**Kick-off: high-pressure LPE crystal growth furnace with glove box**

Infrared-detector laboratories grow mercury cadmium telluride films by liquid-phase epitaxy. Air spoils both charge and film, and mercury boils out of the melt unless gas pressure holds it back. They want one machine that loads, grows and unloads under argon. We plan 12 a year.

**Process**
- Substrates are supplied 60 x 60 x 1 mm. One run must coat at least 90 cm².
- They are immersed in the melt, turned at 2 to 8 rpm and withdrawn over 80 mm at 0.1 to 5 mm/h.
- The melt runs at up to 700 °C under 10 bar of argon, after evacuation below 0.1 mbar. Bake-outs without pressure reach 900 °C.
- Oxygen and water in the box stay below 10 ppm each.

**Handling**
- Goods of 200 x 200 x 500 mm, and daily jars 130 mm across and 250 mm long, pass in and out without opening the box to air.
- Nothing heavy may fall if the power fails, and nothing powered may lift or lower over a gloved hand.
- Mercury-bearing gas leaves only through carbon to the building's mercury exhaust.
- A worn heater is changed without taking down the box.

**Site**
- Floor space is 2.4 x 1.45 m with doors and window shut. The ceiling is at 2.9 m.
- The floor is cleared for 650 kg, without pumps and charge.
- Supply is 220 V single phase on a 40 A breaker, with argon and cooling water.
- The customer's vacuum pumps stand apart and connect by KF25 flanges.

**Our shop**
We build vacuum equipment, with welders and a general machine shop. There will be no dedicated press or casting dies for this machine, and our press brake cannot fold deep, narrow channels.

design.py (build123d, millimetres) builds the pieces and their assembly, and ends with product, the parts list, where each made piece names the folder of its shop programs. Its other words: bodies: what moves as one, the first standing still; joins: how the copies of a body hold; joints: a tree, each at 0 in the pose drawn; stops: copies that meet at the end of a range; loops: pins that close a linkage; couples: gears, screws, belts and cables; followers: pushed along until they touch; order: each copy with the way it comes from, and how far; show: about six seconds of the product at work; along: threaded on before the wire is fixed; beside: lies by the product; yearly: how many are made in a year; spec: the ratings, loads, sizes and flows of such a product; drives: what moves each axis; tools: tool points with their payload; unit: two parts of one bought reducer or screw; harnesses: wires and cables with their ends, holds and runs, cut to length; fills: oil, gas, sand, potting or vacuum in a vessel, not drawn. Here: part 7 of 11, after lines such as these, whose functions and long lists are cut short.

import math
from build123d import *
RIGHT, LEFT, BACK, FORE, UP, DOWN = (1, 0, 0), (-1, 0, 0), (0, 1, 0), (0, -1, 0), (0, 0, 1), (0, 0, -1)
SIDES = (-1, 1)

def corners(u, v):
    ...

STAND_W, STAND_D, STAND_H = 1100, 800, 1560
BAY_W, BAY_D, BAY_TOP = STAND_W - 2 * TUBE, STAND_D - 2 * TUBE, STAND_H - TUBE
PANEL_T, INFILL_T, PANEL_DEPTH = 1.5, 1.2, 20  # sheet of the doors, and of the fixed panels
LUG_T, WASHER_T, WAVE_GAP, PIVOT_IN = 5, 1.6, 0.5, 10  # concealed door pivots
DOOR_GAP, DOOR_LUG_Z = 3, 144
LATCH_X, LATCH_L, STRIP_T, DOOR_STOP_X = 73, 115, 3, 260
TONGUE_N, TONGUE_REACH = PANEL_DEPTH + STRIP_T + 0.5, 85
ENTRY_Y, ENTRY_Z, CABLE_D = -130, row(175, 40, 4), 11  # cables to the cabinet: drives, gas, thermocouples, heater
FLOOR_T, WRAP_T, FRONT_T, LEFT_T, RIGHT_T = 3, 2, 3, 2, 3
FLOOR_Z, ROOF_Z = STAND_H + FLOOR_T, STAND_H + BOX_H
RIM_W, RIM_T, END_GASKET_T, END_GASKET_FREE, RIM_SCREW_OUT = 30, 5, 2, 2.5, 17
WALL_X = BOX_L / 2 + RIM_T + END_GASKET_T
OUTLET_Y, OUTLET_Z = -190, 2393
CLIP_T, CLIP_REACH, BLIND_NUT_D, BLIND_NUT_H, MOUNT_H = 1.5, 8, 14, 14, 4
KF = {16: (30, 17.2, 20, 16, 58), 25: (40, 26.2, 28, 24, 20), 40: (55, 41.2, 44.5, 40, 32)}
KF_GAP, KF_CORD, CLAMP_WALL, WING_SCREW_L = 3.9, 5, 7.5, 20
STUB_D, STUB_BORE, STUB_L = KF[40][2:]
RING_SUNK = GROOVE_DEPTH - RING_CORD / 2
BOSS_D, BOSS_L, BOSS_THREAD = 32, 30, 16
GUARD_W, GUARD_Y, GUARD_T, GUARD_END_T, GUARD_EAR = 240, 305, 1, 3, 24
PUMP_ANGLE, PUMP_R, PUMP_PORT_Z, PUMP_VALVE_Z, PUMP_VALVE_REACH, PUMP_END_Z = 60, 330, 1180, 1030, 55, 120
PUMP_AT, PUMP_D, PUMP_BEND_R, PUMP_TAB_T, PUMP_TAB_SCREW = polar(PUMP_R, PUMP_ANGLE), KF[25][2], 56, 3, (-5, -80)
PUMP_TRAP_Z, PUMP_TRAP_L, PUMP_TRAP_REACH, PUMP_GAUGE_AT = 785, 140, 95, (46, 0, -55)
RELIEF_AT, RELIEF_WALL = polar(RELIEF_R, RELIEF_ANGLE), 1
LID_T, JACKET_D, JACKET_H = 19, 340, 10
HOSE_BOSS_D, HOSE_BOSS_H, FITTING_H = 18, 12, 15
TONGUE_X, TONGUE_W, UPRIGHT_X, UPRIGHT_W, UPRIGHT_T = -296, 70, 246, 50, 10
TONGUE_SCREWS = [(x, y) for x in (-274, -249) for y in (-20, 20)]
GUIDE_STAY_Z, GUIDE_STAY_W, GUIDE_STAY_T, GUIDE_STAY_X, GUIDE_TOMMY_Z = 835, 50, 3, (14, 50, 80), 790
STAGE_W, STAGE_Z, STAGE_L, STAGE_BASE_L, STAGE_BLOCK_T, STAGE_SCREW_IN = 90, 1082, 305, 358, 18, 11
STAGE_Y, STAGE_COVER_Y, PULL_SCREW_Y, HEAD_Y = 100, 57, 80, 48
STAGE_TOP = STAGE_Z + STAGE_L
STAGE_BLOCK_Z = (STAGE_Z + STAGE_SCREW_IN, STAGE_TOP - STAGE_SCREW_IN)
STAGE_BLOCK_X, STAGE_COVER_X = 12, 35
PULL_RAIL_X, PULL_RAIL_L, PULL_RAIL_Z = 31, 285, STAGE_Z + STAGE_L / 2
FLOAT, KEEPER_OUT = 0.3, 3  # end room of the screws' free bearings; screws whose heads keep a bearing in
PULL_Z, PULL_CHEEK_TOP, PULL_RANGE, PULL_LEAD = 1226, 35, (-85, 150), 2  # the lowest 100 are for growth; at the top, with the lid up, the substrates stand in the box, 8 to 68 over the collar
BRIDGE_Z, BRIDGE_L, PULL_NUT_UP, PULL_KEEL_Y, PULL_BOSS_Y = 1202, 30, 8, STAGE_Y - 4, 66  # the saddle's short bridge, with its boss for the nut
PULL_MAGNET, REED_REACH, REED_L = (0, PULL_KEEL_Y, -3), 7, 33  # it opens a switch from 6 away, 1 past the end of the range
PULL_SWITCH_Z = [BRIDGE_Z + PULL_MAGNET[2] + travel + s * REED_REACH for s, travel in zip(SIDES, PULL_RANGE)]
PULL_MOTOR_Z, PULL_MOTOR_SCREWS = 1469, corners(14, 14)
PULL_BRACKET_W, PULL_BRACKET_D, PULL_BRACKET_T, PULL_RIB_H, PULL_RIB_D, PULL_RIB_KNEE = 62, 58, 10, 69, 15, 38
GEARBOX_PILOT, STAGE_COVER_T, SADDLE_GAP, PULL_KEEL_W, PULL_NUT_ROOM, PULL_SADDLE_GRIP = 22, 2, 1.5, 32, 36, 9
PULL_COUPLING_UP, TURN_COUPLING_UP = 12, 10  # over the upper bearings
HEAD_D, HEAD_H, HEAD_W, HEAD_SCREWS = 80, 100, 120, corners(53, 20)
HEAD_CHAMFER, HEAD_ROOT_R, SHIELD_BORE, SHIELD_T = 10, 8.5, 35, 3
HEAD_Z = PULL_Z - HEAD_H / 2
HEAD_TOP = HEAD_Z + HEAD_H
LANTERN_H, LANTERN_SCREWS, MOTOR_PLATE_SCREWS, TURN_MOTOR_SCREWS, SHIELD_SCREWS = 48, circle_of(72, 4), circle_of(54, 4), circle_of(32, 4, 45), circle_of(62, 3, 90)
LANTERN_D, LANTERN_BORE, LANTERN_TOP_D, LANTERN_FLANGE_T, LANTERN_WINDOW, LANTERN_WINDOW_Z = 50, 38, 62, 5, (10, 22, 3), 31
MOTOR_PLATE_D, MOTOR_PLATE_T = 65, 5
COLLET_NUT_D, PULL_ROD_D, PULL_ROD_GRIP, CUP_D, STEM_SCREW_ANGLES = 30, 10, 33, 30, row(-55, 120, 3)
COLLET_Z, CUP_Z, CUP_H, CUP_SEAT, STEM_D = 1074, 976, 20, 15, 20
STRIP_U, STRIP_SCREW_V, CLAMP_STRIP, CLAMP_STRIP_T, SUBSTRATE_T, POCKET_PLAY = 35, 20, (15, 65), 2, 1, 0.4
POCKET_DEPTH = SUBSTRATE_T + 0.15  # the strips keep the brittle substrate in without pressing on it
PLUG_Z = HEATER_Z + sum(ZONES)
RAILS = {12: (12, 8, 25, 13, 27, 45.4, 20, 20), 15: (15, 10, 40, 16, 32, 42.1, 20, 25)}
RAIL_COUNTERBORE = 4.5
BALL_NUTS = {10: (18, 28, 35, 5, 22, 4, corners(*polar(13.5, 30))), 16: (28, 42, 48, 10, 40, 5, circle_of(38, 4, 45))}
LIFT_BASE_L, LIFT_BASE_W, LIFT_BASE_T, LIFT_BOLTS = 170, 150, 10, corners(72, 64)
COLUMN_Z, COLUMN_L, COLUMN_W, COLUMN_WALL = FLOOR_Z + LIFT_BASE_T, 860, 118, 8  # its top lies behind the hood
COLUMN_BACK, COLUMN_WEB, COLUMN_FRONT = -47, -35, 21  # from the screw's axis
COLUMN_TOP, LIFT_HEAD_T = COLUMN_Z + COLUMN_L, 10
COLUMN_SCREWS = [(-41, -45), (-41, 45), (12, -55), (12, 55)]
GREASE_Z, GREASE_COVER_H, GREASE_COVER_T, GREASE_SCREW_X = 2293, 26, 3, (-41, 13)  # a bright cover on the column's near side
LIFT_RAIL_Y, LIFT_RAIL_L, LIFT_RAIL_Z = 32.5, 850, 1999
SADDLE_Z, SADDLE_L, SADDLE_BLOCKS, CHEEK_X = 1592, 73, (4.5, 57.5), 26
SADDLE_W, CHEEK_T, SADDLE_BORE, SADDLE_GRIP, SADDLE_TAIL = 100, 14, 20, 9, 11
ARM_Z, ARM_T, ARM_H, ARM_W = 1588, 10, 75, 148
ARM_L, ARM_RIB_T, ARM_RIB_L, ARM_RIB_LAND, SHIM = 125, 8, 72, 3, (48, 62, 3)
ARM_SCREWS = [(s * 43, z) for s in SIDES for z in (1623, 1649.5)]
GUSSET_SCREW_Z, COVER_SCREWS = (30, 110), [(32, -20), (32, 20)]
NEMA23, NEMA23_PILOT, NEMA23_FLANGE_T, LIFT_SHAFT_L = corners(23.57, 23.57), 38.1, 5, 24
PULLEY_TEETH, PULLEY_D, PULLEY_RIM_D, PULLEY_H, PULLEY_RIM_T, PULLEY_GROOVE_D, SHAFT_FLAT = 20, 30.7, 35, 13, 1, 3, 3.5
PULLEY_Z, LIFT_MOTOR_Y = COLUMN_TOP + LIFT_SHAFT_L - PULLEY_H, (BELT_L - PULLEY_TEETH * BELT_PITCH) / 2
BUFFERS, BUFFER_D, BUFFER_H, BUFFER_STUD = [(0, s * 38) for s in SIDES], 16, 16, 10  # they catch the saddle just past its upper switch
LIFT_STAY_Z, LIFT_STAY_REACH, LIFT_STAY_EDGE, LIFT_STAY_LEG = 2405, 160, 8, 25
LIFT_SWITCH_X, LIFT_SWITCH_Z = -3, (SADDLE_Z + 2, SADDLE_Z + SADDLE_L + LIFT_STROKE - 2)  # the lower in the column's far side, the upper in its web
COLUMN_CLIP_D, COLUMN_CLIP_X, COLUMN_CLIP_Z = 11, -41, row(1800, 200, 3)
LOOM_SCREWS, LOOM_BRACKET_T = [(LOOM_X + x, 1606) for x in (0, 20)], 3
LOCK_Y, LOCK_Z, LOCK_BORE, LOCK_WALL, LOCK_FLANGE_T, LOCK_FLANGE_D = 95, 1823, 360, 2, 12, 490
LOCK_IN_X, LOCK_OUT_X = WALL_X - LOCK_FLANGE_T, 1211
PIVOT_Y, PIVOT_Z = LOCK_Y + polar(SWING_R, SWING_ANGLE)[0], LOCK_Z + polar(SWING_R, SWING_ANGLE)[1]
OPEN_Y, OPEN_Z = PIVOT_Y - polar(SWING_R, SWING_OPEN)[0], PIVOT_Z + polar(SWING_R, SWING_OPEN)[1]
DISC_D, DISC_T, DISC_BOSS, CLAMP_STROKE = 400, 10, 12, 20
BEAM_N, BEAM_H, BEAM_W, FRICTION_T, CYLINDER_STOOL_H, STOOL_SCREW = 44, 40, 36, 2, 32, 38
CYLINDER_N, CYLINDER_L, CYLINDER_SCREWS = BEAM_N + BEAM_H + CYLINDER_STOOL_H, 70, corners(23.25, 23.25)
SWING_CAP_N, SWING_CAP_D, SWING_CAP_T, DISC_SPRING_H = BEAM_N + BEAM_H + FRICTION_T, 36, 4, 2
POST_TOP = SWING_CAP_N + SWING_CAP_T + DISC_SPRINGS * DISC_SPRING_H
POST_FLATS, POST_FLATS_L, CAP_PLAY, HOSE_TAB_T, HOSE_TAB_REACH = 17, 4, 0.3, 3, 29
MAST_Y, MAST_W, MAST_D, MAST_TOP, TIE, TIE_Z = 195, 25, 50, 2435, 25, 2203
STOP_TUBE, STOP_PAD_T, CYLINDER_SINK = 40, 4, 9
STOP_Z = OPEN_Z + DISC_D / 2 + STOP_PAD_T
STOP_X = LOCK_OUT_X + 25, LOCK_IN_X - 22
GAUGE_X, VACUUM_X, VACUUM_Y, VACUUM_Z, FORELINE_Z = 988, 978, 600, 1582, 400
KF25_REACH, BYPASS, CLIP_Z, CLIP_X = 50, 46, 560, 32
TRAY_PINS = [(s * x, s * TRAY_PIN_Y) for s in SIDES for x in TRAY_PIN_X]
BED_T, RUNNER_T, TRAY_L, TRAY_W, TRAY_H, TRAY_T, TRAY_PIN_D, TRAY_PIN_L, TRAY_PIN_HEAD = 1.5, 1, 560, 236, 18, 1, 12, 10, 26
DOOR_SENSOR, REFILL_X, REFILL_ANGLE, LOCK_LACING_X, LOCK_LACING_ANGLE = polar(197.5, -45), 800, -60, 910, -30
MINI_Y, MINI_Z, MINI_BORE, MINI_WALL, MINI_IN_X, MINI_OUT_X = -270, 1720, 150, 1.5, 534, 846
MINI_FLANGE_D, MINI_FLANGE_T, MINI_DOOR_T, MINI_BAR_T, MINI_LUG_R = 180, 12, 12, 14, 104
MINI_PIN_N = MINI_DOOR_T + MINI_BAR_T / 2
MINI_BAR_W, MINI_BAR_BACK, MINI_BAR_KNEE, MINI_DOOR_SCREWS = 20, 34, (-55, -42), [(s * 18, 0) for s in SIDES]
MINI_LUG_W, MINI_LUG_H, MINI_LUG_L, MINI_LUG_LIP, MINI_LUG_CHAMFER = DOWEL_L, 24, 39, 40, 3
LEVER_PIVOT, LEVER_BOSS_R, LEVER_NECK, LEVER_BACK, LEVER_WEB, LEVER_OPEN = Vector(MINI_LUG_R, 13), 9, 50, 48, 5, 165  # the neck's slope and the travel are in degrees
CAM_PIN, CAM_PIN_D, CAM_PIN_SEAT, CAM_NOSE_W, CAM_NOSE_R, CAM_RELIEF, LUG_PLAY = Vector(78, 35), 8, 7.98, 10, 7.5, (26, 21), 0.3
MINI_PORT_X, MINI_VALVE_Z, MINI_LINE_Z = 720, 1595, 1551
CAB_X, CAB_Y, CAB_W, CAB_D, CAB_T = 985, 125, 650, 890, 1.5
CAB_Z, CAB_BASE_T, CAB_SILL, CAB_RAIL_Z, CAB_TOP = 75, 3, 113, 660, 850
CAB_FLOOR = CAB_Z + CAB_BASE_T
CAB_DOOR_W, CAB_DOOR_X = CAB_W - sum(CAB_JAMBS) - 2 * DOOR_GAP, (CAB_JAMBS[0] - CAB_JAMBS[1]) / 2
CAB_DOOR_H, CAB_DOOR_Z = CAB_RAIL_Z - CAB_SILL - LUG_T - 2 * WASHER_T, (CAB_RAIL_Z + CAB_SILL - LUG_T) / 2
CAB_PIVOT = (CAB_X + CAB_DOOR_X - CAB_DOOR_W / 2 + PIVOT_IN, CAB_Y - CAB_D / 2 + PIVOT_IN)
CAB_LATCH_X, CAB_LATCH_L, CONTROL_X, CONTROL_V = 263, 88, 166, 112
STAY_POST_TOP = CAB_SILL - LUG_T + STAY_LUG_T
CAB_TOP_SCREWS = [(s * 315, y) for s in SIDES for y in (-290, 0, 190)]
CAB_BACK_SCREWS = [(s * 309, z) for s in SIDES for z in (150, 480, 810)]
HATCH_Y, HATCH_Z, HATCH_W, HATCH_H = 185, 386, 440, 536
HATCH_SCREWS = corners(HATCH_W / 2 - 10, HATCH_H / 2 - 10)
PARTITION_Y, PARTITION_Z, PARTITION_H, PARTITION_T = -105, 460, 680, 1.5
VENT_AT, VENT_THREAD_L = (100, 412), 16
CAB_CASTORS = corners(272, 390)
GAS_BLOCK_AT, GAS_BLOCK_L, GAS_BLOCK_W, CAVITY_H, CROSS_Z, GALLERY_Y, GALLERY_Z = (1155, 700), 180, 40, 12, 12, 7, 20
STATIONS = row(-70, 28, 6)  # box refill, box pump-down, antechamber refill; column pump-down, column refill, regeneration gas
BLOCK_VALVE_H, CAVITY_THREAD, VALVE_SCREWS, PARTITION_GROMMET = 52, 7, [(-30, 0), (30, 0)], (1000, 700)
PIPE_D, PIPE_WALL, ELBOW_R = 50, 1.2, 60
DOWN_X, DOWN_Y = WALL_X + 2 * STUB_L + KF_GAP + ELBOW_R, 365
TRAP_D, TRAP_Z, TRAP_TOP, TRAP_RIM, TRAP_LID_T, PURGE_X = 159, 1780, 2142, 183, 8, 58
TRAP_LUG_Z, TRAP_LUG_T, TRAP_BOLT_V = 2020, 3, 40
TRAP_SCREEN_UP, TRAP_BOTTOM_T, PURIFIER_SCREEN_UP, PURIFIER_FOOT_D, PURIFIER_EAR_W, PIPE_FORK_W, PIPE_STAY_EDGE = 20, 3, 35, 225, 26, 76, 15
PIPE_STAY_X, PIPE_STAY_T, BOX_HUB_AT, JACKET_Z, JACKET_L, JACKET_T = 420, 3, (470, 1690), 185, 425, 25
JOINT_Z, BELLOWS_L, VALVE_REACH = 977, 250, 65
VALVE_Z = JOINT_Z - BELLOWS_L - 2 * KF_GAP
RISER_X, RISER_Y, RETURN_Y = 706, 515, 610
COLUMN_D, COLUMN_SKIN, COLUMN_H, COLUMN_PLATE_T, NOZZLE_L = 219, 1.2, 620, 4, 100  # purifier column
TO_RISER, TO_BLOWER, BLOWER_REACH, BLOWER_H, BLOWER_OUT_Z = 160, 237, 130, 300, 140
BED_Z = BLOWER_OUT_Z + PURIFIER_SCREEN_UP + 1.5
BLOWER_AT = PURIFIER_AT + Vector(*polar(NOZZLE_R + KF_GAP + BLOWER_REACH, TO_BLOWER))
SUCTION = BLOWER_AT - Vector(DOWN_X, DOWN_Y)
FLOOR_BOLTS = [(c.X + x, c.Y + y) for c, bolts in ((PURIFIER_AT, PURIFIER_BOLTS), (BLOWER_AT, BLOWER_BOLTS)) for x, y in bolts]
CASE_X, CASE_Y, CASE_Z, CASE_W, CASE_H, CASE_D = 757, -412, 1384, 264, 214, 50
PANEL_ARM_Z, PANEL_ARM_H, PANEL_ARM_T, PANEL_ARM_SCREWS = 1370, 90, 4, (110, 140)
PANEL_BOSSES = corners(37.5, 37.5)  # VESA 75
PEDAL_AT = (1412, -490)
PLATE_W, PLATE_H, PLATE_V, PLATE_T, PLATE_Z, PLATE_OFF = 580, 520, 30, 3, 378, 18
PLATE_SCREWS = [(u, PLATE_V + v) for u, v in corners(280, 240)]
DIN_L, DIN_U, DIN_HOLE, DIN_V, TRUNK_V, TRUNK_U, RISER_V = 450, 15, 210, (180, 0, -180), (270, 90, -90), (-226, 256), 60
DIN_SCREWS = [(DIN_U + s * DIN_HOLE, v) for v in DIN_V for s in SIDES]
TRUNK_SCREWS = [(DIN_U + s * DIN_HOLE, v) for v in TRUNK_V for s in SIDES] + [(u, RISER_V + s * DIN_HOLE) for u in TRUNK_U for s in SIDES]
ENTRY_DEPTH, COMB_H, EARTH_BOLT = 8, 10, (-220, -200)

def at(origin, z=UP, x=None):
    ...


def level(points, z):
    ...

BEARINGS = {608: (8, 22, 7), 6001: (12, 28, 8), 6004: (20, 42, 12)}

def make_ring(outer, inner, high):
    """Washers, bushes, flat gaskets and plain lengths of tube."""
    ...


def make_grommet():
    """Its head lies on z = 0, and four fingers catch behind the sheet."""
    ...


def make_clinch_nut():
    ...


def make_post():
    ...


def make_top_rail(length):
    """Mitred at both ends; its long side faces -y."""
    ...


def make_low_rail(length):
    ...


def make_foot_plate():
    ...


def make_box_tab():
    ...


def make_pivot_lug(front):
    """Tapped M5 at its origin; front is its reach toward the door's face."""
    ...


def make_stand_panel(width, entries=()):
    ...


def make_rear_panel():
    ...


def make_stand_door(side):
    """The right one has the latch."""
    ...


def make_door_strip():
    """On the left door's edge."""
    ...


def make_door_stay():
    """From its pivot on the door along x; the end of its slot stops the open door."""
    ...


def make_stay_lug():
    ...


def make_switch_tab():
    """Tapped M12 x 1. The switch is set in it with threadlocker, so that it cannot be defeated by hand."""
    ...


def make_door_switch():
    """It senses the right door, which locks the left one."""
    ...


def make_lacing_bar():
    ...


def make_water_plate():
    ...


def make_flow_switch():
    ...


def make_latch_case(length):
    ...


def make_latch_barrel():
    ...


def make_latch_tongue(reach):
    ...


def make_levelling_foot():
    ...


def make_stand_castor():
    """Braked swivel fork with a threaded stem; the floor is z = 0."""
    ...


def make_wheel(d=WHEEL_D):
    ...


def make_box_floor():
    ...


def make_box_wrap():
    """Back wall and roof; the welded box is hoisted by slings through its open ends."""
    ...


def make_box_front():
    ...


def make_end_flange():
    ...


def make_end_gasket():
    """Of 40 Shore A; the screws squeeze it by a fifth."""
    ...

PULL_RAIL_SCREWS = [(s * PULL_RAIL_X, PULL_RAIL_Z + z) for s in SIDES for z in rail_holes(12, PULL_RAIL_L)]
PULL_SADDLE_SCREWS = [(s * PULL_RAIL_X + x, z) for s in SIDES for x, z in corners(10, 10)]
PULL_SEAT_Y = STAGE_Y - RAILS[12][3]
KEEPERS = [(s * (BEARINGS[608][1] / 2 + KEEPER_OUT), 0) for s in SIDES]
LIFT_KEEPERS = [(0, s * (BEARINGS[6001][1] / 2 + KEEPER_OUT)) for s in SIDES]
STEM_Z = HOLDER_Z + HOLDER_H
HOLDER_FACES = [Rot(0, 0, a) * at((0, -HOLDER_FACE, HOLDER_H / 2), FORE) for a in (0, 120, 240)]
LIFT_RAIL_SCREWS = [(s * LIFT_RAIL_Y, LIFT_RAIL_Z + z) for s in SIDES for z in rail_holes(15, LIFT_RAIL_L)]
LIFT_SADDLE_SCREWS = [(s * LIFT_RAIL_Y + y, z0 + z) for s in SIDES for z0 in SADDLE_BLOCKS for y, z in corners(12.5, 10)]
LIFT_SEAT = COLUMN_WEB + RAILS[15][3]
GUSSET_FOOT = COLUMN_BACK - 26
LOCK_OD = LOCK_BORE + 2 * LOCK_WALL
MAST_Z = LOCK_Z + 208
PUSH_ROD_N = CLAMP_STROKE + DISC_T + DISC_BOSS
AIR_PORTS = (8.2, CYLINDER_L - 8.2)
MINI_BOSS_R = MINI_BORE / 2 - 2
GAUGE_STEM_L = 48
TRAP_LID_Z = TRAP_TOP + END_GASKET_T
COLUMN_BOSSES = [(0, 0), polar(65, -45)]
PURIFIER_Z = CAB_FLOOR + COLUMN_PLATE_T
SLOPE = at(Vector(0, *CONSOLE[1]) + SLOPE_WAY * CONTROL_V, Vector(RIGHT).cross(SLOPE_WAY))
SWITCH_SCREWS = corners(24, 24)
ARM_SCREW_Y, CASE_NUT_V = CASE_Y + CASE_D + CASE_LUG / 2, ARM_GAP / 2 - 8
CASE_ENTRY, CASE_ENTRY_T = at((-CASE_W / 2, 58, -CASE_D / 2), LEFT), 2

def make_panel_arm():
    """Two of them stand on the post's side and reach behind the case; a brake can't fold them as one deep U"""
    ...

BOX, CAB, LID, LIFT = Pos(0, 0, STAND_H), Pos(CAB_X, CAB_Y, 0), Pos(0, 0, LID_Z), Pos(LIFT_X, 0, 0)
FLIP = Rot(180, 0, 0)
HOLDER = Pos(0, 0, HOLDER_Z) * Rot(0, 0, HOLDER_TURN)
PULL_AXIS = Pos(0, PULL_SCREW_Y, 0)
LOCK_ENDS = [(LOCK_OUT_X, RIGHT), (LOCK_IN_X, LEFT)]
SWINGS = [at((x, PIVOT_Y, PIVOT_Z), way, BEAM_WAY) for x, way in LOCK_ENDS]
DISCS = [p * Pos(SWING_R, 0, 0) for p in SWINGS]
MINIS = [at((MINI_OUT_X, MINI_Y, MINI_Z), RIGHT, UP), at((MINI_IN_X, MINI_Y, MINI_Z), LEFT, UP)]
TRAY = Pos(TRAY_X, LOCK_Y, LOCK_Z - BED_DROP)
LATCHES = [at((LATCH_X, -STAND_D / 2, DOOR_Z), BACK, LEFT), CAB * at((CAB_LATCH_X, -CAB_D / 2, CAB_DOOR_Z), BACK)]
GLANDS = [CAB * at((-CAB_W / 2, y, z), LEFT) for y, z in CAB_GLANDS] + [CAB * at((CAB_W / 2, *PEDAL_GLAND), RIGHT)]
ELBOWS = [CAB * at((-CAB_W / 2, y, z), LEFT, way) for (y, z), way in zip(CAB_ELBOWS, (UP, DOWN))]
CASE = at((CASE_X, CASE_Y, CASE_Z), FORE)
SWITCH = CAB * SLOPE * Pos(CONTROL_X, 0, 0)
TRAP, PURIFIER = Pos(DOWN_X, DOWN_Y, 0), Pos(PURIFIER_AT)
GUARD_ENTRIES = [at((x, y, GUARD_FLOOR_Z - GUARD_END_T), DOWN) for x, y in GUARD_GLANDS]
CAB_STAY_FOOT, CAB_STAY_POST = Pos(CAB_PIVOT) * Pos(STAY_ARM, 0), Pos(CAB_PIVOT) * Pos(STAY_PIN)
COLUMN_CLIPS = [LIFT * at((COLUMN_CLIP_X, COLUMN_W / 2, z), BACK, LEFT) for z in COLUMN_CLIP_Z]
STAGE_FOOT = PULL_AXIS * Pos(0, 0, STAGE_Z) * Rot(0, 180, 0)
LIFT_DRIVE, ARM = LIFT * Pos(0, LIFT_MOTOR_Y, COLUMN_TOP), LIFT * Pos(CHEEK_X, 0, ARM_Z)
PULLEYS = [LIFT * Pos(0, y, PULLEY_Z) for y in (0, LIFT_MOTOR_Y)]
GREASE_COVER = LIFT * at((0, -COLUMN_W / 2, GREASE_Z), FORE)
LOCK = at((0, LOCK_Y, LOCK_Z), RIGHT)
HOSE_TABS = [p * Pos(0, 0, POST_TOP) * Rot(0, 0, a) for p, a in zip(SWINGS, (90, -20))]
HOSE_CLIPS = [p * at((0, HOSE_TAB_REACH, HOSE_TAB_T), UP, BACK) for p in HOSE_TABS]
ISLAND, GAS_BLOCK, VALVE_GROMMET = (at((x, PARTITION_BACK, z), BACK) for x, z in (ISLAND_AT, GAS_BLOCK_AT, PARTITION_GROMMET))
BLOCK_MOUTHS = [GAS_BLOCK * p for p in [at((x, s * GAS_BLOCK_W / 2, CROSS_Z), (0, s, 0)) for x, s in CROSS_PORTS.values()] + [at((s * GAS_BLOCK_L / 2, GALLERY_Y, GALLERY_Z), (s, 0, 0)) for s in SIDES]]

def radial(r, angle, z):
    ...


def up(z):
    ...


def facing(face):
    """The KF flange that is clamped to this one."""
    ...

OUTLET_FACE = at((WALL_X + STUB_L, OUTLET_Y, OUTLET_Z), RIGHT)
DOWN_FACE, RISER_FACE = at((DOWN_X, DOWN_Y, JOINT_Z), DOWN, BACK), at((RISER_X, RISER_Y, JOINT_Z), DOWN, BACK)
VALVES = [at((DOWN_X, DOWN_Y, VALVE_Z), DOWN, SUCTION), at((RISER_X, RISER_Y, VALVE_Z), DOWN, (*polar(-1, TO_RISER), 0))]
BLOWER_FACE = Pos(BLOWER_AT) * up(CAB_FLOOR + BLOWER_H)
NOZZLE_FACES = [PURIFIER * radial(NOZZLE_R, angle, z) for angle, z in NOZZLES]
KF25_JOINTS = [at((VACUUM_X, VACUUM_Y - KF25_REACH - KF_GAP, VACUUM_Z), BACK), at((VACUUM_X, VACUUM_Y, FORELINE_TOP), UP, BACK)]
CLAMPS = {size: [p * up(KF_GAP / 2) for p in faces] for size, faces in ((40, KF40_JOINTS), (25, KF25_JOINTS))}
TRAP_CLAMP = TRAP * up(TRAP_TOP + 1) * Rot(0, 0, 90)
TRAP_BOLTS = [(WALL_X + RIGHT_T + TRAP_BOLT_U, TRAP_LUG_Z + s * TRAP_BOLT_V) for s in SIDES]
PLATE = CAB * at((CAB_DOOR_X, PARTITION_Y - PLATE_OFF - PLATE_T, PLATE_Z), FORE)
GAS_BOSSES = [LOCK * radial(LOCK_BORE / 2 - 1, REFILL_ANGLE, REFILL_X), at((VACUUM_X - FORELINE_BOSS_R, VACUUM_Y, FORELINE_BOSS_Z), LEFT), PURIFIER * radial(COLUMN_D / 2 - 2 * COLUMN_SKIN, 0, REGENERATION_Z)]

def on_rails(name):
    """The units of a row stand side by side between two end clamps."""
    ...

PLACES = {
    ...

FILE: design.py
    "Upper stage block": [PULL_AXIS * up(STAGE_TOP)],
    "Stage cover": [Pos(0, STAGE_COVER_Y, STAGE_Z)],
    "Stage cover screw": [at((s * STAGE_COVER_X, STAGE_COVER_Y - STAGE_COVER_T, z), FORE) for s in SIDES for z in STAGE_BLOCK_Z],
    "Pull rail": [at((s * PULL_RAIL_X, STAGE_Y, PULL_RAIL_Z), FORE, UP) for s in SIDES],
    "Pull carriage": [at((s * PULL_RAIL_X, STAGE_Y, BRIDGE_Z), FORE, UP) for s in SIDES],
    "Pull rail screw": [at((x, STAGE_Y - RAILS[12][1] + RAIL_COUNTERBORE, z), FORE) for x, z in PULL_RAIL_SCREWS],
    "Pull saddle": [up(BRIDGE_Z)],
    "Pull saddle screw": [at((x, PULL_SEAT_Y - PULL_SADDLE_GRIP, BRIDGE_Z + z), FORE) for x, z in PULL_SADDLE_SCREWS],
    "Pull ball screw": [PULL_AXIS * up(STAGE_TOP)],
    "Pull ball nut": [PULL_AXIS * up(BRIDGE_Z + PULL_NUT_UP)],
    "Pull nut screw": [PULL_AXIS * Pos(x, y, BRIDGE_Z + PULL_NUT_UP + BALL_NUTS[10][3]) for x, y in BALL_NUTS[10][6]],
    "Pull top bearing": [PULL_AXIS * up(STAGE_TOP - k * BEARINGS[608][2]) for k in (2, 1)],
    "Pull top race": [PULL_AXIS * up(STAGE_TOP - k * BEARINGS[608][2]) for k in (2, 1)],
    "Pull foot bearing": [PULL_AXIS * up(STAGE_Z + FLOAT)],
    "Pull foot race": [PULL_AXIS * up(STAGE_Z + FLOAT)],
    "Bearing screw": [PULL_AXIS * Pos(x, y, STAGE_TOP) for x, y in KEEPERS] + [STAGE_FOOT * Pos(p) for p in KEEPERS],
    "Pull lock nut": [PULL_AXIS * up(STAGE_TOP)],
    "Pull coupling": [PULL_AXIS * up(STAGE_TOP + PULL_COUPLING_UP)],
    "Pull motor bracket": [PULL_AXIS * up(PULL_MOTOR_Z)],
    "Pull motor": [PULL_AXIS * up(PULL_MOTOR_Z)],
    "Pull motor shaft": [PULL_AXIS * up(PULL_MOTOR_Z)],
    "Pull motor screw": [PULL_AXIS * at((x, y, PULL_MOTOR_Z - PULL_BRACKET_T), DOWN) for x, y in PULL_MOTOR_SCREWS],
    "Pull limit switch": [at((0, STAGE_Y, z), BACK) for z in PULL_SWITCH_Z],
    "Switch magnet": [up(BRIDGE_Z) * at(PULL_MAGNET, BACK)],
    # Rotating head and holder
    "Head housing": [up(HEAD_Z)],
    "Head screw": [at((x, HEAD_D / 2, PULL_Z + z), FORE) for x, z in HEAD_SCREWS],
    "Head bearing": [up(HEAD_Z), up(HEAD_TOP - BEARINGS[6004][2])],
    "Head race": [up(HEAD_Z), up(HEAD_TOP - BEARINGS[6004][2])],
    "Head shield": [up(HEAD_Z)],
    "Shield screw": [at((x, y, HEAD_Z - SHIELD_T), DOWN) for x, y in SHIELD_SCREWS],
    "Spindle": [up(COLLET_Z)],
    "Spindle sleeve": [up(HEAD_Z + BEARINGS[6004][2])],
    "Housing sleeve": [up(HEAD_Z + BEARINGS[6004][2])],
    "Spindle lock nut": [up(HEAD_TOP)],
    "Turn coupling": [up(HEAD_TOP + TURN_COUPLING_UP)],
    "Lantern": [up(HEAD_TOP)],
    "Lantern screw": [Pos(x, y, HEAD_TOP + LANTERN_FLANGE_T) for x, y in LANTERN_SCREWS],
    "Motor plate": [up(HEAD_TOP + LANTERN_H)],
    "Motor plate screw": [Pos(x, y, HEAD_TOP + LANTERN_H + MOTOR_PLATE_T) for x, y in MOTOR_PLATE_SCREWS],
    "Turn motor": [up(HEAD_TOP + LANTERN_H + MOTOR_PLATE_T)],
    "Turn motor shaft": [up(HEAD_TOP + LANTERN_H + MOTOR_PLATE_T)],
    "Turn motor screw": [at((x, y, HEAD_TOP + LANTERN_H), DOWN) for x, y in TURN_MOTOR_SCREWS],
    "Collet": [up(COLLET_Z)],
    "Collet nut": [up(COLLET_Z)],
    "Pull rod": [up(CUP_Z)],
    "Stem screw": [radial(CUP_D / 2, a, CUP_Z + CUP_SEAT / 2) for a in STEM_SCREW_ANGLES],
    "Stem": [up(STEM_Z)],
    "Fibre plug": [up(PLUG_Z)],
    "Holder": [HOLDER],
    "Substrate": [HOLDER * p * up(SUBSTRATE_T - POCKET_DEPTH) for p in HOLDER_FACES],
    "Clamp strip": [HOLDER * p * Pos(s * STRIP_U, 0, 0) for p in HOLDER_FACES for s in SIDES],
    "Strip screw": [HOLDER * p * Pos(u, v, 2) for p in HOLDER_FACES for u, v in corners(STRIP_U, STRIP_SCREW_V)],
    # Lid lift
    "Lift base": [LIFT * up(FLOOR_Z)],
    "Lift base nut": [LIFT * at((x, y, FLOOR_Z), DOWN) for x, y in LIFT_BOLTS],
    "Lift bolt": [LIFT * Pos(x, y, COLUMN_Z) for x, y in LIFT_BOLTS],
    "Lift base screw": [LIFT * at((x, y, FLOOR_Z), DOWN) for x, y in COLUMN_SCREWS + [(GUSSET_FOOT, 0)]],
    "Lift column": [LIFT * up(COLUMN_Z)],
    "Lift gusset": [LIFT * Pos(COLUMN_BACK, 0, COLUMN_Z)],
    "Gusset screw": [LIFT * at((COLUMN_WEB, 0, COLUMN_Z + z), RIGHT) for z in GUSSET_SCREW_Z],
    "Lift head": [LIFT * up(COLUMN_TOP)],
    "Lift stay": [LIFT * Pos(COLUMN_CLIP_X, COLUMN_W / 2, LIFT_STAY_Z)],
    "Lift stay screw": [LIFT * at((COLUMN_CLIP_X, COLUMN_W / 2 + GUIDE_STAY_T, LIFT_STAY_Z), BACK)],
    "Lift head screw": [LIFT * Pos(x, y, COLUMN_TOP + LIFT_HEAD_T) for x, y in COLUMN_SCREWS],
    "Grease cover": [GREASE_COVER],
    "Grease cover screw": [GREASE_COVER * Pos(x, 0, GREASE_COVER_T) for x in GREASE_SCREW_X],
    "Lift rail": [LIFT * at((COLUMN_WEB, s * LIFT_RAIL_Y, LIFT_RAIL_Z), RIGHT, UP) for s in SIDES],
    "Lift carriage": [LIFT * at((COLUMN_WEB, s * LIFT_RAIL_Y, SADDLE_Z + z), RIGHT, UP) for s in SIDES for z in SADDLE_BLOCKS],
    "Lift rail screw": [LIFT * at((COLUMN_WEB + RAILS[15][1] - RAIL_COUNTERBORE, y, z), RIGHT) for y, z in LIFT_RAIL_SCREWS],
    "Lift saddle": [LIFT * up(SADDLE_Z)],
    "Lift saddle screw": [LIFT * at((LIFT_SEAT + SADDLE_GRIP, y, SADDLE_Z + z), RIGHT) for y, z in LIFT_SADDLE_SCREWS],
    "Lift ball screw": [LIFT * up(COLUMN_Z)],
    "Lift ball nut": [LIFT * up(SADDLE_Z + SADDLE_L) * Rot(0, 0, 90)],
    "Lift nut screw": [LIFT * Pos(x, y, SADDLE_Z + SADDLE_L + BALL_NUTS[16][3]) for x, y in BALL_NUTS[16][6]],
    "Lift top bearing": [LIFT * up(COLUMN_TOP)],
    "Lift top race": [LIFT * up(COLUMN_TOP)],
    "Lift keeper screw": [LIFT * at((x, y, COLUMN_TOP), DOWN) for x, y in LIFT_KEEPERS],
    "Lift foot bearing": [LIFT * up(COLUMN_Z - BEARINGS[6001][2])],
    "Lift foot race": [LIFT * up(COLUMN_Z - BEARINGS[6001][2])],
    "Lift pulley": PULLEYS,
    "Pulley screw": [p * at((SHAFT_FLAT + 6, 0, PULLEY_H / 2), RIGHT) for p in PULLEYS],
    "Lift belt": [LIFT * Pos(0, LIFT_MOTOR_Y / 2, PULLEY_Z + PULLEY_H / 2)],
    "Lift motor": [LIFT_DRIVE * FLIP],
    "Lift motor shaft": [LIFT_DRIVE * FLIP],
    "Lift motor screw": [LIFT_DRIVE * Pos(x, y, LIFT_HEAD_T) for x, y in NEMA23],
    "Lift cover": [LIFT * up(COLUMN_Z)],
    "Lift cover screw": [LIFT * at((x, y, z), way) for z, way in ((COLUMN_Z + 2, UP), (COLUMN_TOP - 2, DOWN)) for x, y in COVER_SCREWS],
    "Lift buffer": [LIFT * at(p, DOWN) for p in level(BUFFERS, COLUMN_TOP)],
    "Lift limit switch": [LIFT * at((LIFT_SWITCH_X, COLUMN_W / 2 - COLUMN_WALL, LIFT_SWITCH_Z[0]), BACK), LIFT * at((LIFT_SEAT - 1, 0, LIFT_SWITCH_Z[1]), LEFT)],
    "Lift arm": [ARM],
    "Arm rib": [ARM * Pos(0, s * (ARM_W - ARM_RIB_T) / 2, 0) for s in SIDES],
    "Arm screw": [LIFT * at((CHEEK_X + ARM_T, y, z), RIGHT) for y, z in ARM_SCREWS],
    "Loom bracket": [Pos(0, 0, 0)],
    "Loom bracket screw": [at((x, ARM_W / 2 + LOOM_BRACKET_T, z), BACK) for x, z in LOOM_SCREWS],
    "Column clip": COLUMN_CLIPS,
    "Column clip screw": [p * up(2 * CLIP_T) for p in COLUMN_CLIPS],
    "Arm shim": [Pos(TONGUE_X, 0, ARM_Z + ARM_T)],
    "Lid arm screw": [LID * Pos(x, y, LID_T) for x, y in TONGUE_SCREWS],
    # Large antechamber
    "Lock tube": [at((WALL_X, LOCK_Y, LOCK_Z), RIGHT)],
    "Lock outer flange": [at((LOCK_OUT_X, LOCK_Y, LOCK_Z), RIGHT)],
    "Lock inner flange": [at((LOCK_IN_X, LOCK_Y, LOCK_Z), LEFT, FORE)],
    "Lock seal": [at((x, LOCK_Y, LOCK_Z), way) * up(-RING_SUNK) for x, way in LOCK_ENDS],
    "Lock boss": [Pos(GAUGE_X, LOCK_Y, LOCK_Z + LOCK_BORE / 2 - 1), at((MINI_PORT_X, MINI_Y, MINI_Z - MINI_BOSS_R), DOWN)],
    "Vacuum gauge": [Pos(GAUGE_X, LOCK_Y, LOCK_Z + LOCK_BORE / 2 - 1 + BOSS_L), Pos(*PUMP_AT, PUMP_TRAP_Z) * at(PUMP_GAUGE_AT, RIGHT)],
    "Swing post": SWINGS,
    "Catch pin": [at((x, 2 * LOCK_Y - PIVOT_Y, 2 * LOCK_Z - PIVOT_Z), way) for x, way in LOCK_ENDS],
    "Friction washer": [p * up(n) for n in (BEAM_N - FRICTION_T, BEAM_N + BEAM_H) for p in SWINGS],
    "Swing cap": [p * up(SWING_CAP_N) for p in SWINGS],
    "Hose tab": HOSE_TABS,
    "Hose clip": HOSE_CLIPS,
    "Hose clip screw": [p * up(2 * CLIP_T) for p in HOSE_CLIPS],
    "Lock lacing bar": [LOCK * radial(LOCK_OD / 2, LOCK_LACING_ANGLE, LOCK_LACING_X)],
    "Lock door switch": [at((x, LOCK_Y + DOOR_SENSOR[0], LOCK_Z + DOOR_SENSOR[1]), -Vector(way)) * up(0.5) for x, way in LOCK_ENDS],
    "Gas boss": GAS_BOSSES,
    "Gas fitting": [p * up(HOSE_BOSS_H) for p in GAS_BOSSES],
    "Swing spring": [p * up(SWING_CAP_N + SWING_CAP_T) for p in SWINGS],
    "Swing screw": [p * up(POST_TOP + HOSE_TAB_T) for p in SWINGS],
    "Swing beam": [SWINGS[0] * up(BEAM_N + BEAM_H / 2), SWINGS[1] * up(BEAM_N + BEAM_H / 2) * FLIP],
    "Swing bush": [p * up(BEAM_N) for p in SWINGS],
    "Push rod bush": [p * up(BEAM_N) for p in DISCS],
    "Lock door": [p * up(CLAMP_STROKE) for p in DISCS],
    "Push rod": [p * up(PUSH_ROD_N) for p in DISCS],
    "Cylinder stool": [p * up(BEAM_N + BEAM_H) for p in DISCS],
    "Stool screw": [p * Pos(s * STOOL_SCREW, 0, BEAM_N) * FLIP for p in DISCS for s in SIDES],
    "Door cylinder": [p * up(CYLINDER_N) for p in DISCS],
    "Door cylinder rod": [p * up(CYLINDER_N) for p in DISCS],
    "Cylinder screw": [p * Pos(x, y, CYLINDER_N + CYLINDER_L - CYLINDER_SINK) for p in DISCS for x, y in CYLINDER_SCREWS],
    "Flow control": [p * at((-32.75, 0, CYLINDER_N + z), LEFT, UP) for p in DISCS for z in AIR_PORTS],
    "Door post": [Pos(LOCK_OUT_X - MAST_W / 2, MAST_Y, MAST_Z)],
    "Tie bar": [Pos(WALL_X + RIGHT_T, MAST_Y, TIE_Z)],
    "Swing stop": [Pos(x, MAST_Y, STOP_Z + STOP_TUBE / 2) * Rot(0, 0, a) for x, a in ((LOCK_OUT_X, 0), (WALL_X, 180))],
    "Stop pad": [Pos(x, OPEN_Y, STOP_Z) for x in STOP_X],
    "Tray bed": [TRAY],
    "Tray": [TRAY * up(BED_T + RUNNER_T)],
    "Tray runner": [TRAY * Pos(0, s * 90, BED_T) for s in SIDES],
    "Tray pin": [TRAY * Pos(x, y, BED_T + RUNNER_T) for x, y in TRAY_PINS],
    "Tray screw": [TRAY * Pos(x, y, BED_T + RUNNER_T + TRAY_T) for x, y in TRAY_PINS],
    "Vacuum pipe": [Pos(VACUUM_X, LOCK_Y, VACUUM_Z)],
    "Foreline": [Pos(VACUUM_X, VACUUM_Y, FORELINE_Z + KF[25][4])],
    "KF25 stub": [*KF25_JOINTS, at((VACUUM_X, VACUUM_Y, FORELINE_Z), DOWN), *[at((x, y, PUMP_END_Z), DOWN) for x, y in (PUMP_AT, RELIEF_AT)]],
    "KF25 ring": KF25_JOINTS,
    "KF25 clamp": CLAMPS[25],
    "KF25 clamp jaw": [p * FLIP for p in CLAMPS[25]],
    "Pipe clip": [Pos(VACUUM_X, VACUUM_Y, CLIP_Z)],
    "Pipe clip screw": [at((VACUUM_X + CLIP_X, CAB_Y + CAB_D / 2 + CAB_T + 0.8, CLIP_Z), BACK)],
    "Vacuum valve": [at((VACUUM_X, VACUUM_Y - KF25_REACH, VACUUM_Z), BACK, DOWN)],
    # Small antechamber
    "Mini tube": [at((MINI_IN_X, MINI_Y, MINI_Z), RIGHT, UP)],
    "Mini flange": MINIS,
    "Mini seal": [p * up(-0.95) for p in MINIS],
    "Hinge lug": [p * Rot(0, 0, 180) for p in MINIS],
    "Latch lug": MINIS,
    "Mini door": MINIS,
    "Mini bar": MINIS,
    "Mini door screw": [p * Pos(x, y, MINI_DOOR_T + MINI_BAR_T) for p in MINIS for x, y in MINI_DOOR_SCREWS],
    "Mini pin": [p * at((-MINI_LUG_R, -MINI_LUG_W / 2, MINI_PIN_N), BACK) for p in MINIS],
    "Cam lever": MINIS,
    "Lever pin": [p * at((LEVER_PIVOT.X, -MINI_LUG_W / 2, LEVER_PIVOT.Y), BACK) for p in MINIS],
    "Cam pin": [p * at((CAM_PIN.X, -MINI_BAR_W / 2, CAM_PIN.Y), BACK) for p in MINIS],
    "Gauge stem": [Pos(MINI_PORT_X, MINI_Y, MINI_Z + MINI_BORE / 2 - 1)],
    "Dial gauge": [Pos(MINI_PORT_X, MINI_Y, MINI_Z + MINI_BORE / 2 - 1 + GAUGE_STEM_L)],
    "Hand valve": [Pos(MINI_PORT_X, MINI_Y, MINI_VALVE_Z)],
    "Hand valve handle": [at((MINI_PORT_X, MINI_Y - 19, MINI_VALVE_Z), FORE)],

    "Mini line": [Pos(MINI_PORT_X, MINI_Y, MINI_LINE_Z)],
    # Gas circulation
    "Pipe ferrule": [facing(OUTLET_FACE), DOWN_FACE],
    "Pipe elbow": [at((DOWN_X, OUTLET_Y, OUTLET_Z), UP, BACK), at((DOWN_X, DOWN_Y, OUTLET_Z), RIGHT, FORE)],
    "Top pipe": [at((DOWN_X, OUTLET_Y + ELBOW_R, OUTLET_Z), BACK)],
    "Shut valve": [TRAP * up(TRAP_LID_Z + TRAP_LID_T)],
    "Trap lid": [TRAP * up(TRAP_LID_Z)],
    "Purge valve": [TRAP * Pos(PURGE_X, 0, TRAP_LID_Z + TRAP_LID_T)],
    "Trap gasket": [TRAP * up(TRAP_TOP + (END_GASKET_T - END_GASKET_FREE) / 2)],
    "Trap ferrule": [TRAP * up(TRAP_TOP) * FLIP],
    "Trap clamp": [TRAP_CLAMP],
    "Trap clamp jaw": [TRAP_CLAMP * FLIP],
    "Trap lug": [Pos(WALL_X + RIGHT_T, DOWN_Y - 1.5 * TRAP_LUG_T, TRAP_LUG_Z), Pos(DOWN_X - TRAP_D / 2, DOWN_Y + TRAP_LUG_T / 2, TRAP_LUG_Z) * Rot(0, 0, 180)],
    "Trap bolt": [at((x, DOWN_Y + TRAP_LUG_T / 2, z), BACK) for x, z in TRAP_BOLTS],
    "Trap nut": [at((x, DOWN_Y - 1.5 * TRAP_LUG_T, z), FORE) for x, z in TRAP_BOLTS],
    "Trap shell": [TRAP * up(TRAP_Z)],
    "Trap screen": [TRAP * up(TRAP_Z + TRAP_SCREEN_UP)],
    "Trap bottom": [TRAP * up(TRAP_Z - TRAP_BOTTOM_T)],
    "Down pipe": [TRAP * up(JOINT_Z + STUB_L)],
    "Bellows hose": [Pos(x, y, VALVE_Z + KF_GAP) for x, y in ((DOWN_X, DOWN_Y), (RISER_X, RISER_Y))],
    "Circulation valve": VALVES,
    "Return pipe": [Pos(RISER_X, RISER_Y, JOINT_Z + STUB_L)],
    "Pipe stay": [Pos(PIPE_STAY_X, 0, 0)],
    "Suction pipe": [at(BLOWER_FACE.position, UP, -SUCTION) * up(KF_GAP + STUB_L)],
    "Blower": [Pos(BLOWER_AT) * up(CAB_FLOOR)],
    "Purifier foot": [PURIFIER * up(CAB_FLOOR)],
    "Purifier shell": [PURIFIER * up(PURIFIER_Z)],
    "Purifier screen": [PURIFIER * up(BLOWER_OUT_Z + PURIFIER_SCREEN_UP)],
    "Purifier top": [PURIFIER * up(PURIFIER_Z + COLUMN_H)],
    "Purifier nozzle": NOZZLE_FACES,
    "Purifier boss": [PURIFIER * Pos(x, y, PURIFIER_Z + COLUMN_H) for x, y in COLUMN_BOSSES],
    "Column heater": [PURIFIER * up(PURIFIER_Z + COLUMN_H + BOSS_L)],
    "Column vent": [PURIFIER * Pos(*COLUMN_BOSSES[1], PURIFIER_Z + COLUMN_H + BOSS_L)],
    "Heater star": [PURIFIER * up(BED_Z)],
    "Column jacket": [PURIFIER * up(JACKET_Z)],
    "Floor bolt": [at((x, y, CAB_Z), DOWN) for x, y in FLOOR_BOLTS],
    "Floor nut": [Pos(x, y, PURIFIER_Z) for x, y in FLOOR_BOLTS],
    # Purifier cabinet
    "Cabinet base": [CAB * up(CAB_Z)],
    **dict.fromkeys(("Cabinet left side", "Cabinet left jamb", "Console left side"), [CAB * Pos(-CAB_W / 2, 0, 0)]),
    "Cabinet right side": [CAB * Pos(CAB_W / 2, 0, 0)],
    "Console": [CAB],
    "Cabinet rail": [CAB * Pos(CAB_DOOR_X, -CAB_D / 2, CAB_RAIL_Z)],
    "Partition": [CAB * at((0, PARTITION_Y, PARTITION_Z), BACK)],
    "Cabinet lug": [Pos(*CAB_PIVOT, z - LUG_T) for z in (CAB_SILL, CAB_RAIL_Z)],
    "Cabinet top": [CAB * up(CAB_TOP)],
    "Cabinet back": [CAB * Pos(0, CAB_D / 2, 0)],
    "Cabinet hatch": [CAB * at((-CAB_W / 2, HATCH_Y, HATCH_Z), LEFT)],
    "Cabinet screw": [CAB * p for p in [Pos(x, y, CAB_TOP) for x, y in CAB_TOP_SCREWS] + [at((x, CAB_D / 2 + CAB_T, z), BACK) for x, z in CAB_BACK_SCREWS] + [at((-CAB_W / 2 - CAB_T, HATCH_Y + y, HATCH_Z + z), LEFT) for y, z in HATCH_SCREWS]],
    "Cabinet door": [CAB * at((CAB_DOOR_X, -CAB_D / 2, CAB_DOOR_Z), BACK)],
    "Stay post": [CAB_STAY_POST * up(STAY_POST_TOP)],
    "Cabinet latch": LATCHES[1:],
    "Cabinet latch barrel": LATCHES[1:],
    "Cabinet latch tongue": [LATCHES[1] * up(TONGUE_N)],
    "Latch keeper": [CAB * at((CAB_W / 2 - CAB_T - PIVOT_IN - DOOR_GAP, PANEL_DEPTH + STRIP_T - CAB_D / 2, CAB_DOOR_Z), FORE)],
    "Cabinet castor": [CAB * Pos(x, y, 0) for x, y in CAB_CASTORS],
    "Cabinet wheel": [CAB * at((x - 40, y, 25), BACK) for x, y in CAB_CASTORS],
    "Cabinet castor nut": [CAB * Pos(x, y, CAB_FLOOR) for x, y in CAB_CASTORS],
    "Loom gland": GLANDS[:-1] + GUARD_ENTRIES,
    "Pedal gland": GLANDS[-1:],
    "Conduit elbow": [*ELBOWS, CASE * CASE_ENTRY],
    "Gland nut": [p * up(-CAB_T) * FLIP for p in [*GLANDS, *ELBOWS, CAB * Pos(*VENT_AT, CAB_TOP)]] + [p * up(-GUARD_END_T) * FLIP for p in GUARD_ENTRIES] + [CASE * CASE_ENTRY * up(-CASE_ENTRY_T) * FLIP],
    "Vent stub": [CAB * Pos(*VENT_AT, CAB_TOP + KF[16][4])],
    "Main switch plate": [SWITCH],
    "Main switch knob": [SWITCH],
    "Main switch body": [SWITCH * up(-CAB_T)],
    "Main switch screw": [SWITCH * Pos(u, v, 6) for u, v in SWITCH_SCREWS],
    "Stop button": [CAB * SLOPE * Pos(-CONTROL_X, 0, 0)],
    "Button nut": [CAB * SLOPE * Pos(-CONTROL_X, 0, -CAB_T) * FLIP],
    "Valve island": [ISLAND],
    "Gas block": [GAS_BLOCK],
    "Block valve": [GAS_BLOCK * Pos(x, 0, GAS_BLOCK_W) for x in STATIONS],
    "Block fitting": BLOCK_MOUTHS,
    "Valve screw": [p * at((x, y, -PARTITION_T), DOWN) for p in (ISLAND, GAS_BLOCK) for x, y in VALVE_SCREWS],
    # Electrics
    "Mounting plate": [PLATE],
    "Plate standoff": [PLATE * Pos(u, v, -PLATE_T - PLATE_OFF) for u, v in PLATE_SCREWS],
    "Plate nut": [PLATE * Pos(u, v, -PLATE_T - PLATE_OFF - PARTITION_T) * FLIP for u, v in PLATE_SCREWS],
    "Plate screw": [PLATE * Pos(u, v, 0) for u, v in PLATE_SCREWS],
    "DIN rail": [PLATE * Pos(DIN_U, v, 0) for v in DIN_V],
    "Trunking": [PLATE * Pos(DIN_U, v, 0) for v in TRUNK_V] + [PLATE * Pos(u, RISER_V, 0) * Rot(0, 0, 90) for u in TRUNK_U],
    "Rail screw": [PLATE * Pos(u, v, 1) for u, v in DIN_SCREWS + TRUNK_SCREWS],
    "Breaker": on_rails("Breaker"),
    "Comb busbar": on_rails("Breaker")[:1],
    "Contactor": on_rails("Contactor"),
    "Safety relay": on_rails("Safety relay"),
    "Power supply": on_rails("Power supply"),
    "Controller": on_rails("Controller"),
    "Digital module": on_rails("Digital module"),
    "Thermocouple module": on_rails("Thermocouple module"),
    "Analogue module": on_rails("Analogue module"),
    "Temperature limiter": on_rails("Temperature limiter"),
    "Stepper driver": on_rails("Stepper driver"),
    "Speed controller": on_rails("Speed controller"),
    "Drive interface": on_rails("Drive interface"),
    "Gas interface": on_rails("Gas interface"),
    "Box interface": on_rails("Box interface"),
    "Earth bolt": [CAB * at((*EARTH_BOLT, CAB_Z), DOWN)],
    "Earth bolt nut": [CAB * Pos(*EARTH_BOLT, CAB_FLOOR + z) for z in (0, 6.2)],
    "Zone relay": on_rails("Zone relay"),
    "Mains terminal": on_rails("Mains terminal"),
    "Terminal": on_rails("Terminal"),
    "Fuse terminal": on_rails("Fuse terminal"),
    "Mains earth terminal": on_rails("Mains earth terminal"),
    "Earth terminal": on_rails("Earth terminal"),
    "End clamp": on_rails("End clamp"),
    # Touch panel and pedal
    "Panel case": [CASE],
    "Touch panel": [CASE],
    "Touch panel screw": [CASE * Pos(u, v, -CASE_D) * FLIP for u, v in PANEL_BOSSES],
    "Nut plate": [at(((STAND_W + sum(PANEL_ARM_SCREWS)) / 2, ARM_SCREW_Y, PANEL_ARM_Z + s * CASE_NUT_V), (0, 0, -s)) for s in SIDES],
    "Case screw": [at((STAND_W / 2 + x, ARM_SCREW_Y, PANEL_ARM_Z + s * PANEL_ARM_H / 2), (0, 0, s)) for s in SIDES for x in PANEL_ARM_SCREWS],
    "Pedal": [Pos(*PEDAL_AT, 0)],
}

# A piece with several uses takes their places in turn
USES = {
    "Cap screw M3x12": "Pull rail screw, Lift rail screw, Pull saddle screw, Lift saddle screw",
    "Cap screw M5x20": "Head screw, Gusset screw, Lift nut screw, Mini door screw, Lift motor screw",
    "Cap screw M6x16": "Lift stay screw, Trap bolt, Floor bolt, Earth bolt, Lock screw, Lift bolt, Box bolt",
    "Cap screw M6x70": "Cylinder screw, Stool screw",
    "Cap screw M8x20": "Bottom bolt, Swing screw, Guide stay screw",
    "Flange bolt": "Lid bolt, Vessel bolt, Lid arm screw",
    "Button screw M4x6": "Hood screw, Guard screw, Rail screw, Hose clip screw, Latch screw",
    "Button screw M4x10": "Stage cover screw, Lift cover screw, Column clip screw, Hood bracket screw, Gas part screw, Bearing screw, Valve screw, Grease cover screw, Lift keeper screw",
    "Button screw M4x20": "Glove port screw, Lamp screw, Main switch screw, Guide block screw, Stage top screw, Touch panel screw, Distributor screw, Pull nut screw, Pull motor screw",
    "Button screw M5x10": "Tongue screw, Loom bracket screw, Tray screw, End screw, Hinge screw, Mercury trap screw, Gas panel screw",
    "Button screw M6x12": "Plate screw, Loom clip screw, Pump line screw, Reflector screw",
    "Button screw M6x25": "CF40 screw, Case screw, Arm screw",
    "Countersunk screw M3x10": "Motor plate screw, Turn motor screw, Shield screw, Lantern screw",
    "Countersunk screw M5x20": "Stage low screw, Stage back screw, Stage block screw, Lift base screw, Handle screw, Lift head screw",
    "Shoulder screw": "Pivot screw, Stay screw, Link screw",
    "Panel screw": "Side panel screw, Rear panel screw, Pipe clip screw, Cabinet screw",
    "Nut M6": "Earth nut, Trap nut, Floor nut, Plate nut, Earth bolt nut",
    "Nut M12": "Foot nut, Trolley nut, Cabinet castor nut",
    "Clinch nut": "Stay nut, Gas panel nut",
    "Blind weld nut": "Blind nut, Loom post, Reflector post, Lift base nut, Box nut",
    "Flange seal": "Vessel seal, Lock seal",
    "Port boss": "Vessel boss, Lid boss, Lock boss, Purifier boss, Sensor boss, Barrier boss",
    "Pull bearing": "Pull top bearing, Pull foot bearing",
    "Pull race": "Pull top race, Pull foot race",
    "Lift bearing": "Lift top bearing, Lift foot bearing",
    "Lift race": "Lift top race, Lift foot race",
    "Limit switch": "Lift limit switch, Lock door switch",
    "Cable interface": "Drive interface, Gas interface, Box interface",
    "Hose boss": "Water boss, Gas boss",
    "Hose fitting": "Water fitting, Gas fitting, Block fitting",
    "Bulkhead fitting": "Water union, Wall union, Inlet union",
    "Bulkhead nut": "Floor union nut, Wall union nut, Inlet union nut",
    "Lacing bar": "Hanger lacing bar, Wall lacing bar, Lock lacing bar",
    "Small clip": "Column clip, Hose clip",
    "Set screw M5x6": "Stem screw, Jack keeper, Pulley screw",
    "Post": "Front post, Rear post",
    "Stage block": "Lower stage block, Upper stage block",
    "Stand lug": "Door lug, Door stop",
    "Jamb lug": "Cabinet lug, Latch keeper",
    "Beam bush": "Swing bush, Push rod bush",
    "Input module": "Thermocouple module, Analogue module",
    "Standoff": "Lower standoff, Plate standoff",
    "Weld pin": "Shelf pin, Floor pin",
    "Cable gland": "Loom gland, Pedal gland",
    "Dowel 6x36": "Mini pin, Lever pin, Guide pin",
}
USE_OF = {}  # the piece, and how many of its copies come before
for shared, uses in USES.items():
    PLACES[shared] = []
    for use in uses.split(", "):
        USE_OF[use] = shared, len(PLACES[shared])
        PLACES[shared] += PLACES[use]


def placed(name, piece):
    return [place * piece for place in PLACES[name]]


if __name__ == "__main__":
    assembly = Compound(children=[
        *placed("Post", make_post()),  # Post
        *placed("Long top rail", make_top_rail(STAND_W)),  # Long top rail
        *placed("Short top rail", make_top_rail(STAND_D)),  # Short top rail
        *placed("Side rail", make_low_rail(BAY_D)),  # Side rail
        *placed("Rear rail", make_low_rail(BAY_W)),  # Rear rail
        *placed("Foot plate", make_foot_plate()),  # Foot plate
        *placed("Box tab", make_box_tab()),  # Box tab
        *placed("Stand lug", make_pivot_lug(PIVOT_IN)),  # Stand lug
        *placed("Panel arm", make_panel_arm()),  # Panel arm
        *placed("Stay lug", make_stay_lug()),  # Stay lug
        *placed("Switch tab", make_switch_tab()),  # Switch tab
        *placed("Water plate", make_water_plate()),  # Water plate
        *placed("Stand lacing bar", make_lacing_bar()),  # Stand lacing bar
        *placed("Door switch", make_door_switch()),  # Door switch
        *placed("Flow switch", make_flow_switch()),  # Flow switch
        *placed("Levelling foot", make_levelling_foot()),  # Levelling foot
        *placed("Stand castor", make_stand_castor()),  # Stand castor
        *placed("Stand wheel", make_wheel()),  # Stand wheel
        *placed("Side panel", make_stand_panel(BAY_D)),  # Side panel
        *placed("Entry panel", make_stand_panel(BAY_D, ENTRY_Z)),  # Entry panel
        *placed("Grommet", make_grommet()),  # Grommet
        *placed("Rear panel", make_rear_panel()),  # Rear panel
        *placed("Left door", make_stand_door(-1)),  # Left door
        *placed("Door strip", make_door_strip()),  # Door strip
        *placed("Right door", make_stand_door(1)),  # Right door
        *placed("Pivot washer", make_ring(12, 6.4, WASHER_T)),  # Pivot washer
        *placed("Wave washer", make_ring(12, 6.4, WAVE_GAP)),  # Wave washer
        *placed("Clinch nut", make_clinch_nut()),  # Clinch nut
        *placed("Door stay", make_door_stay()),  # Door stay
        *placed("Stand latch", make_latch_case(LATCH_L)),  # Stand latch
        *placed("Stand latch barrel", make_latch_barrel()),  # Stand latch barrel
        *placed("Stand latch tongue", make_latch_tongue(TONGUE_REACH)),  # Stand latch tongue
        *placed("Box floor", make_box_floor()),  # Box floor
        *placed("Box wrap", make_box_wrap()),  # Box wrap
        *placed("Box front", make_box_front()),  # Box front
        *placed("End flange", make_end_flange()),  # End flange
        *placed("End gasket", make_end_gasket()),  # End gasket
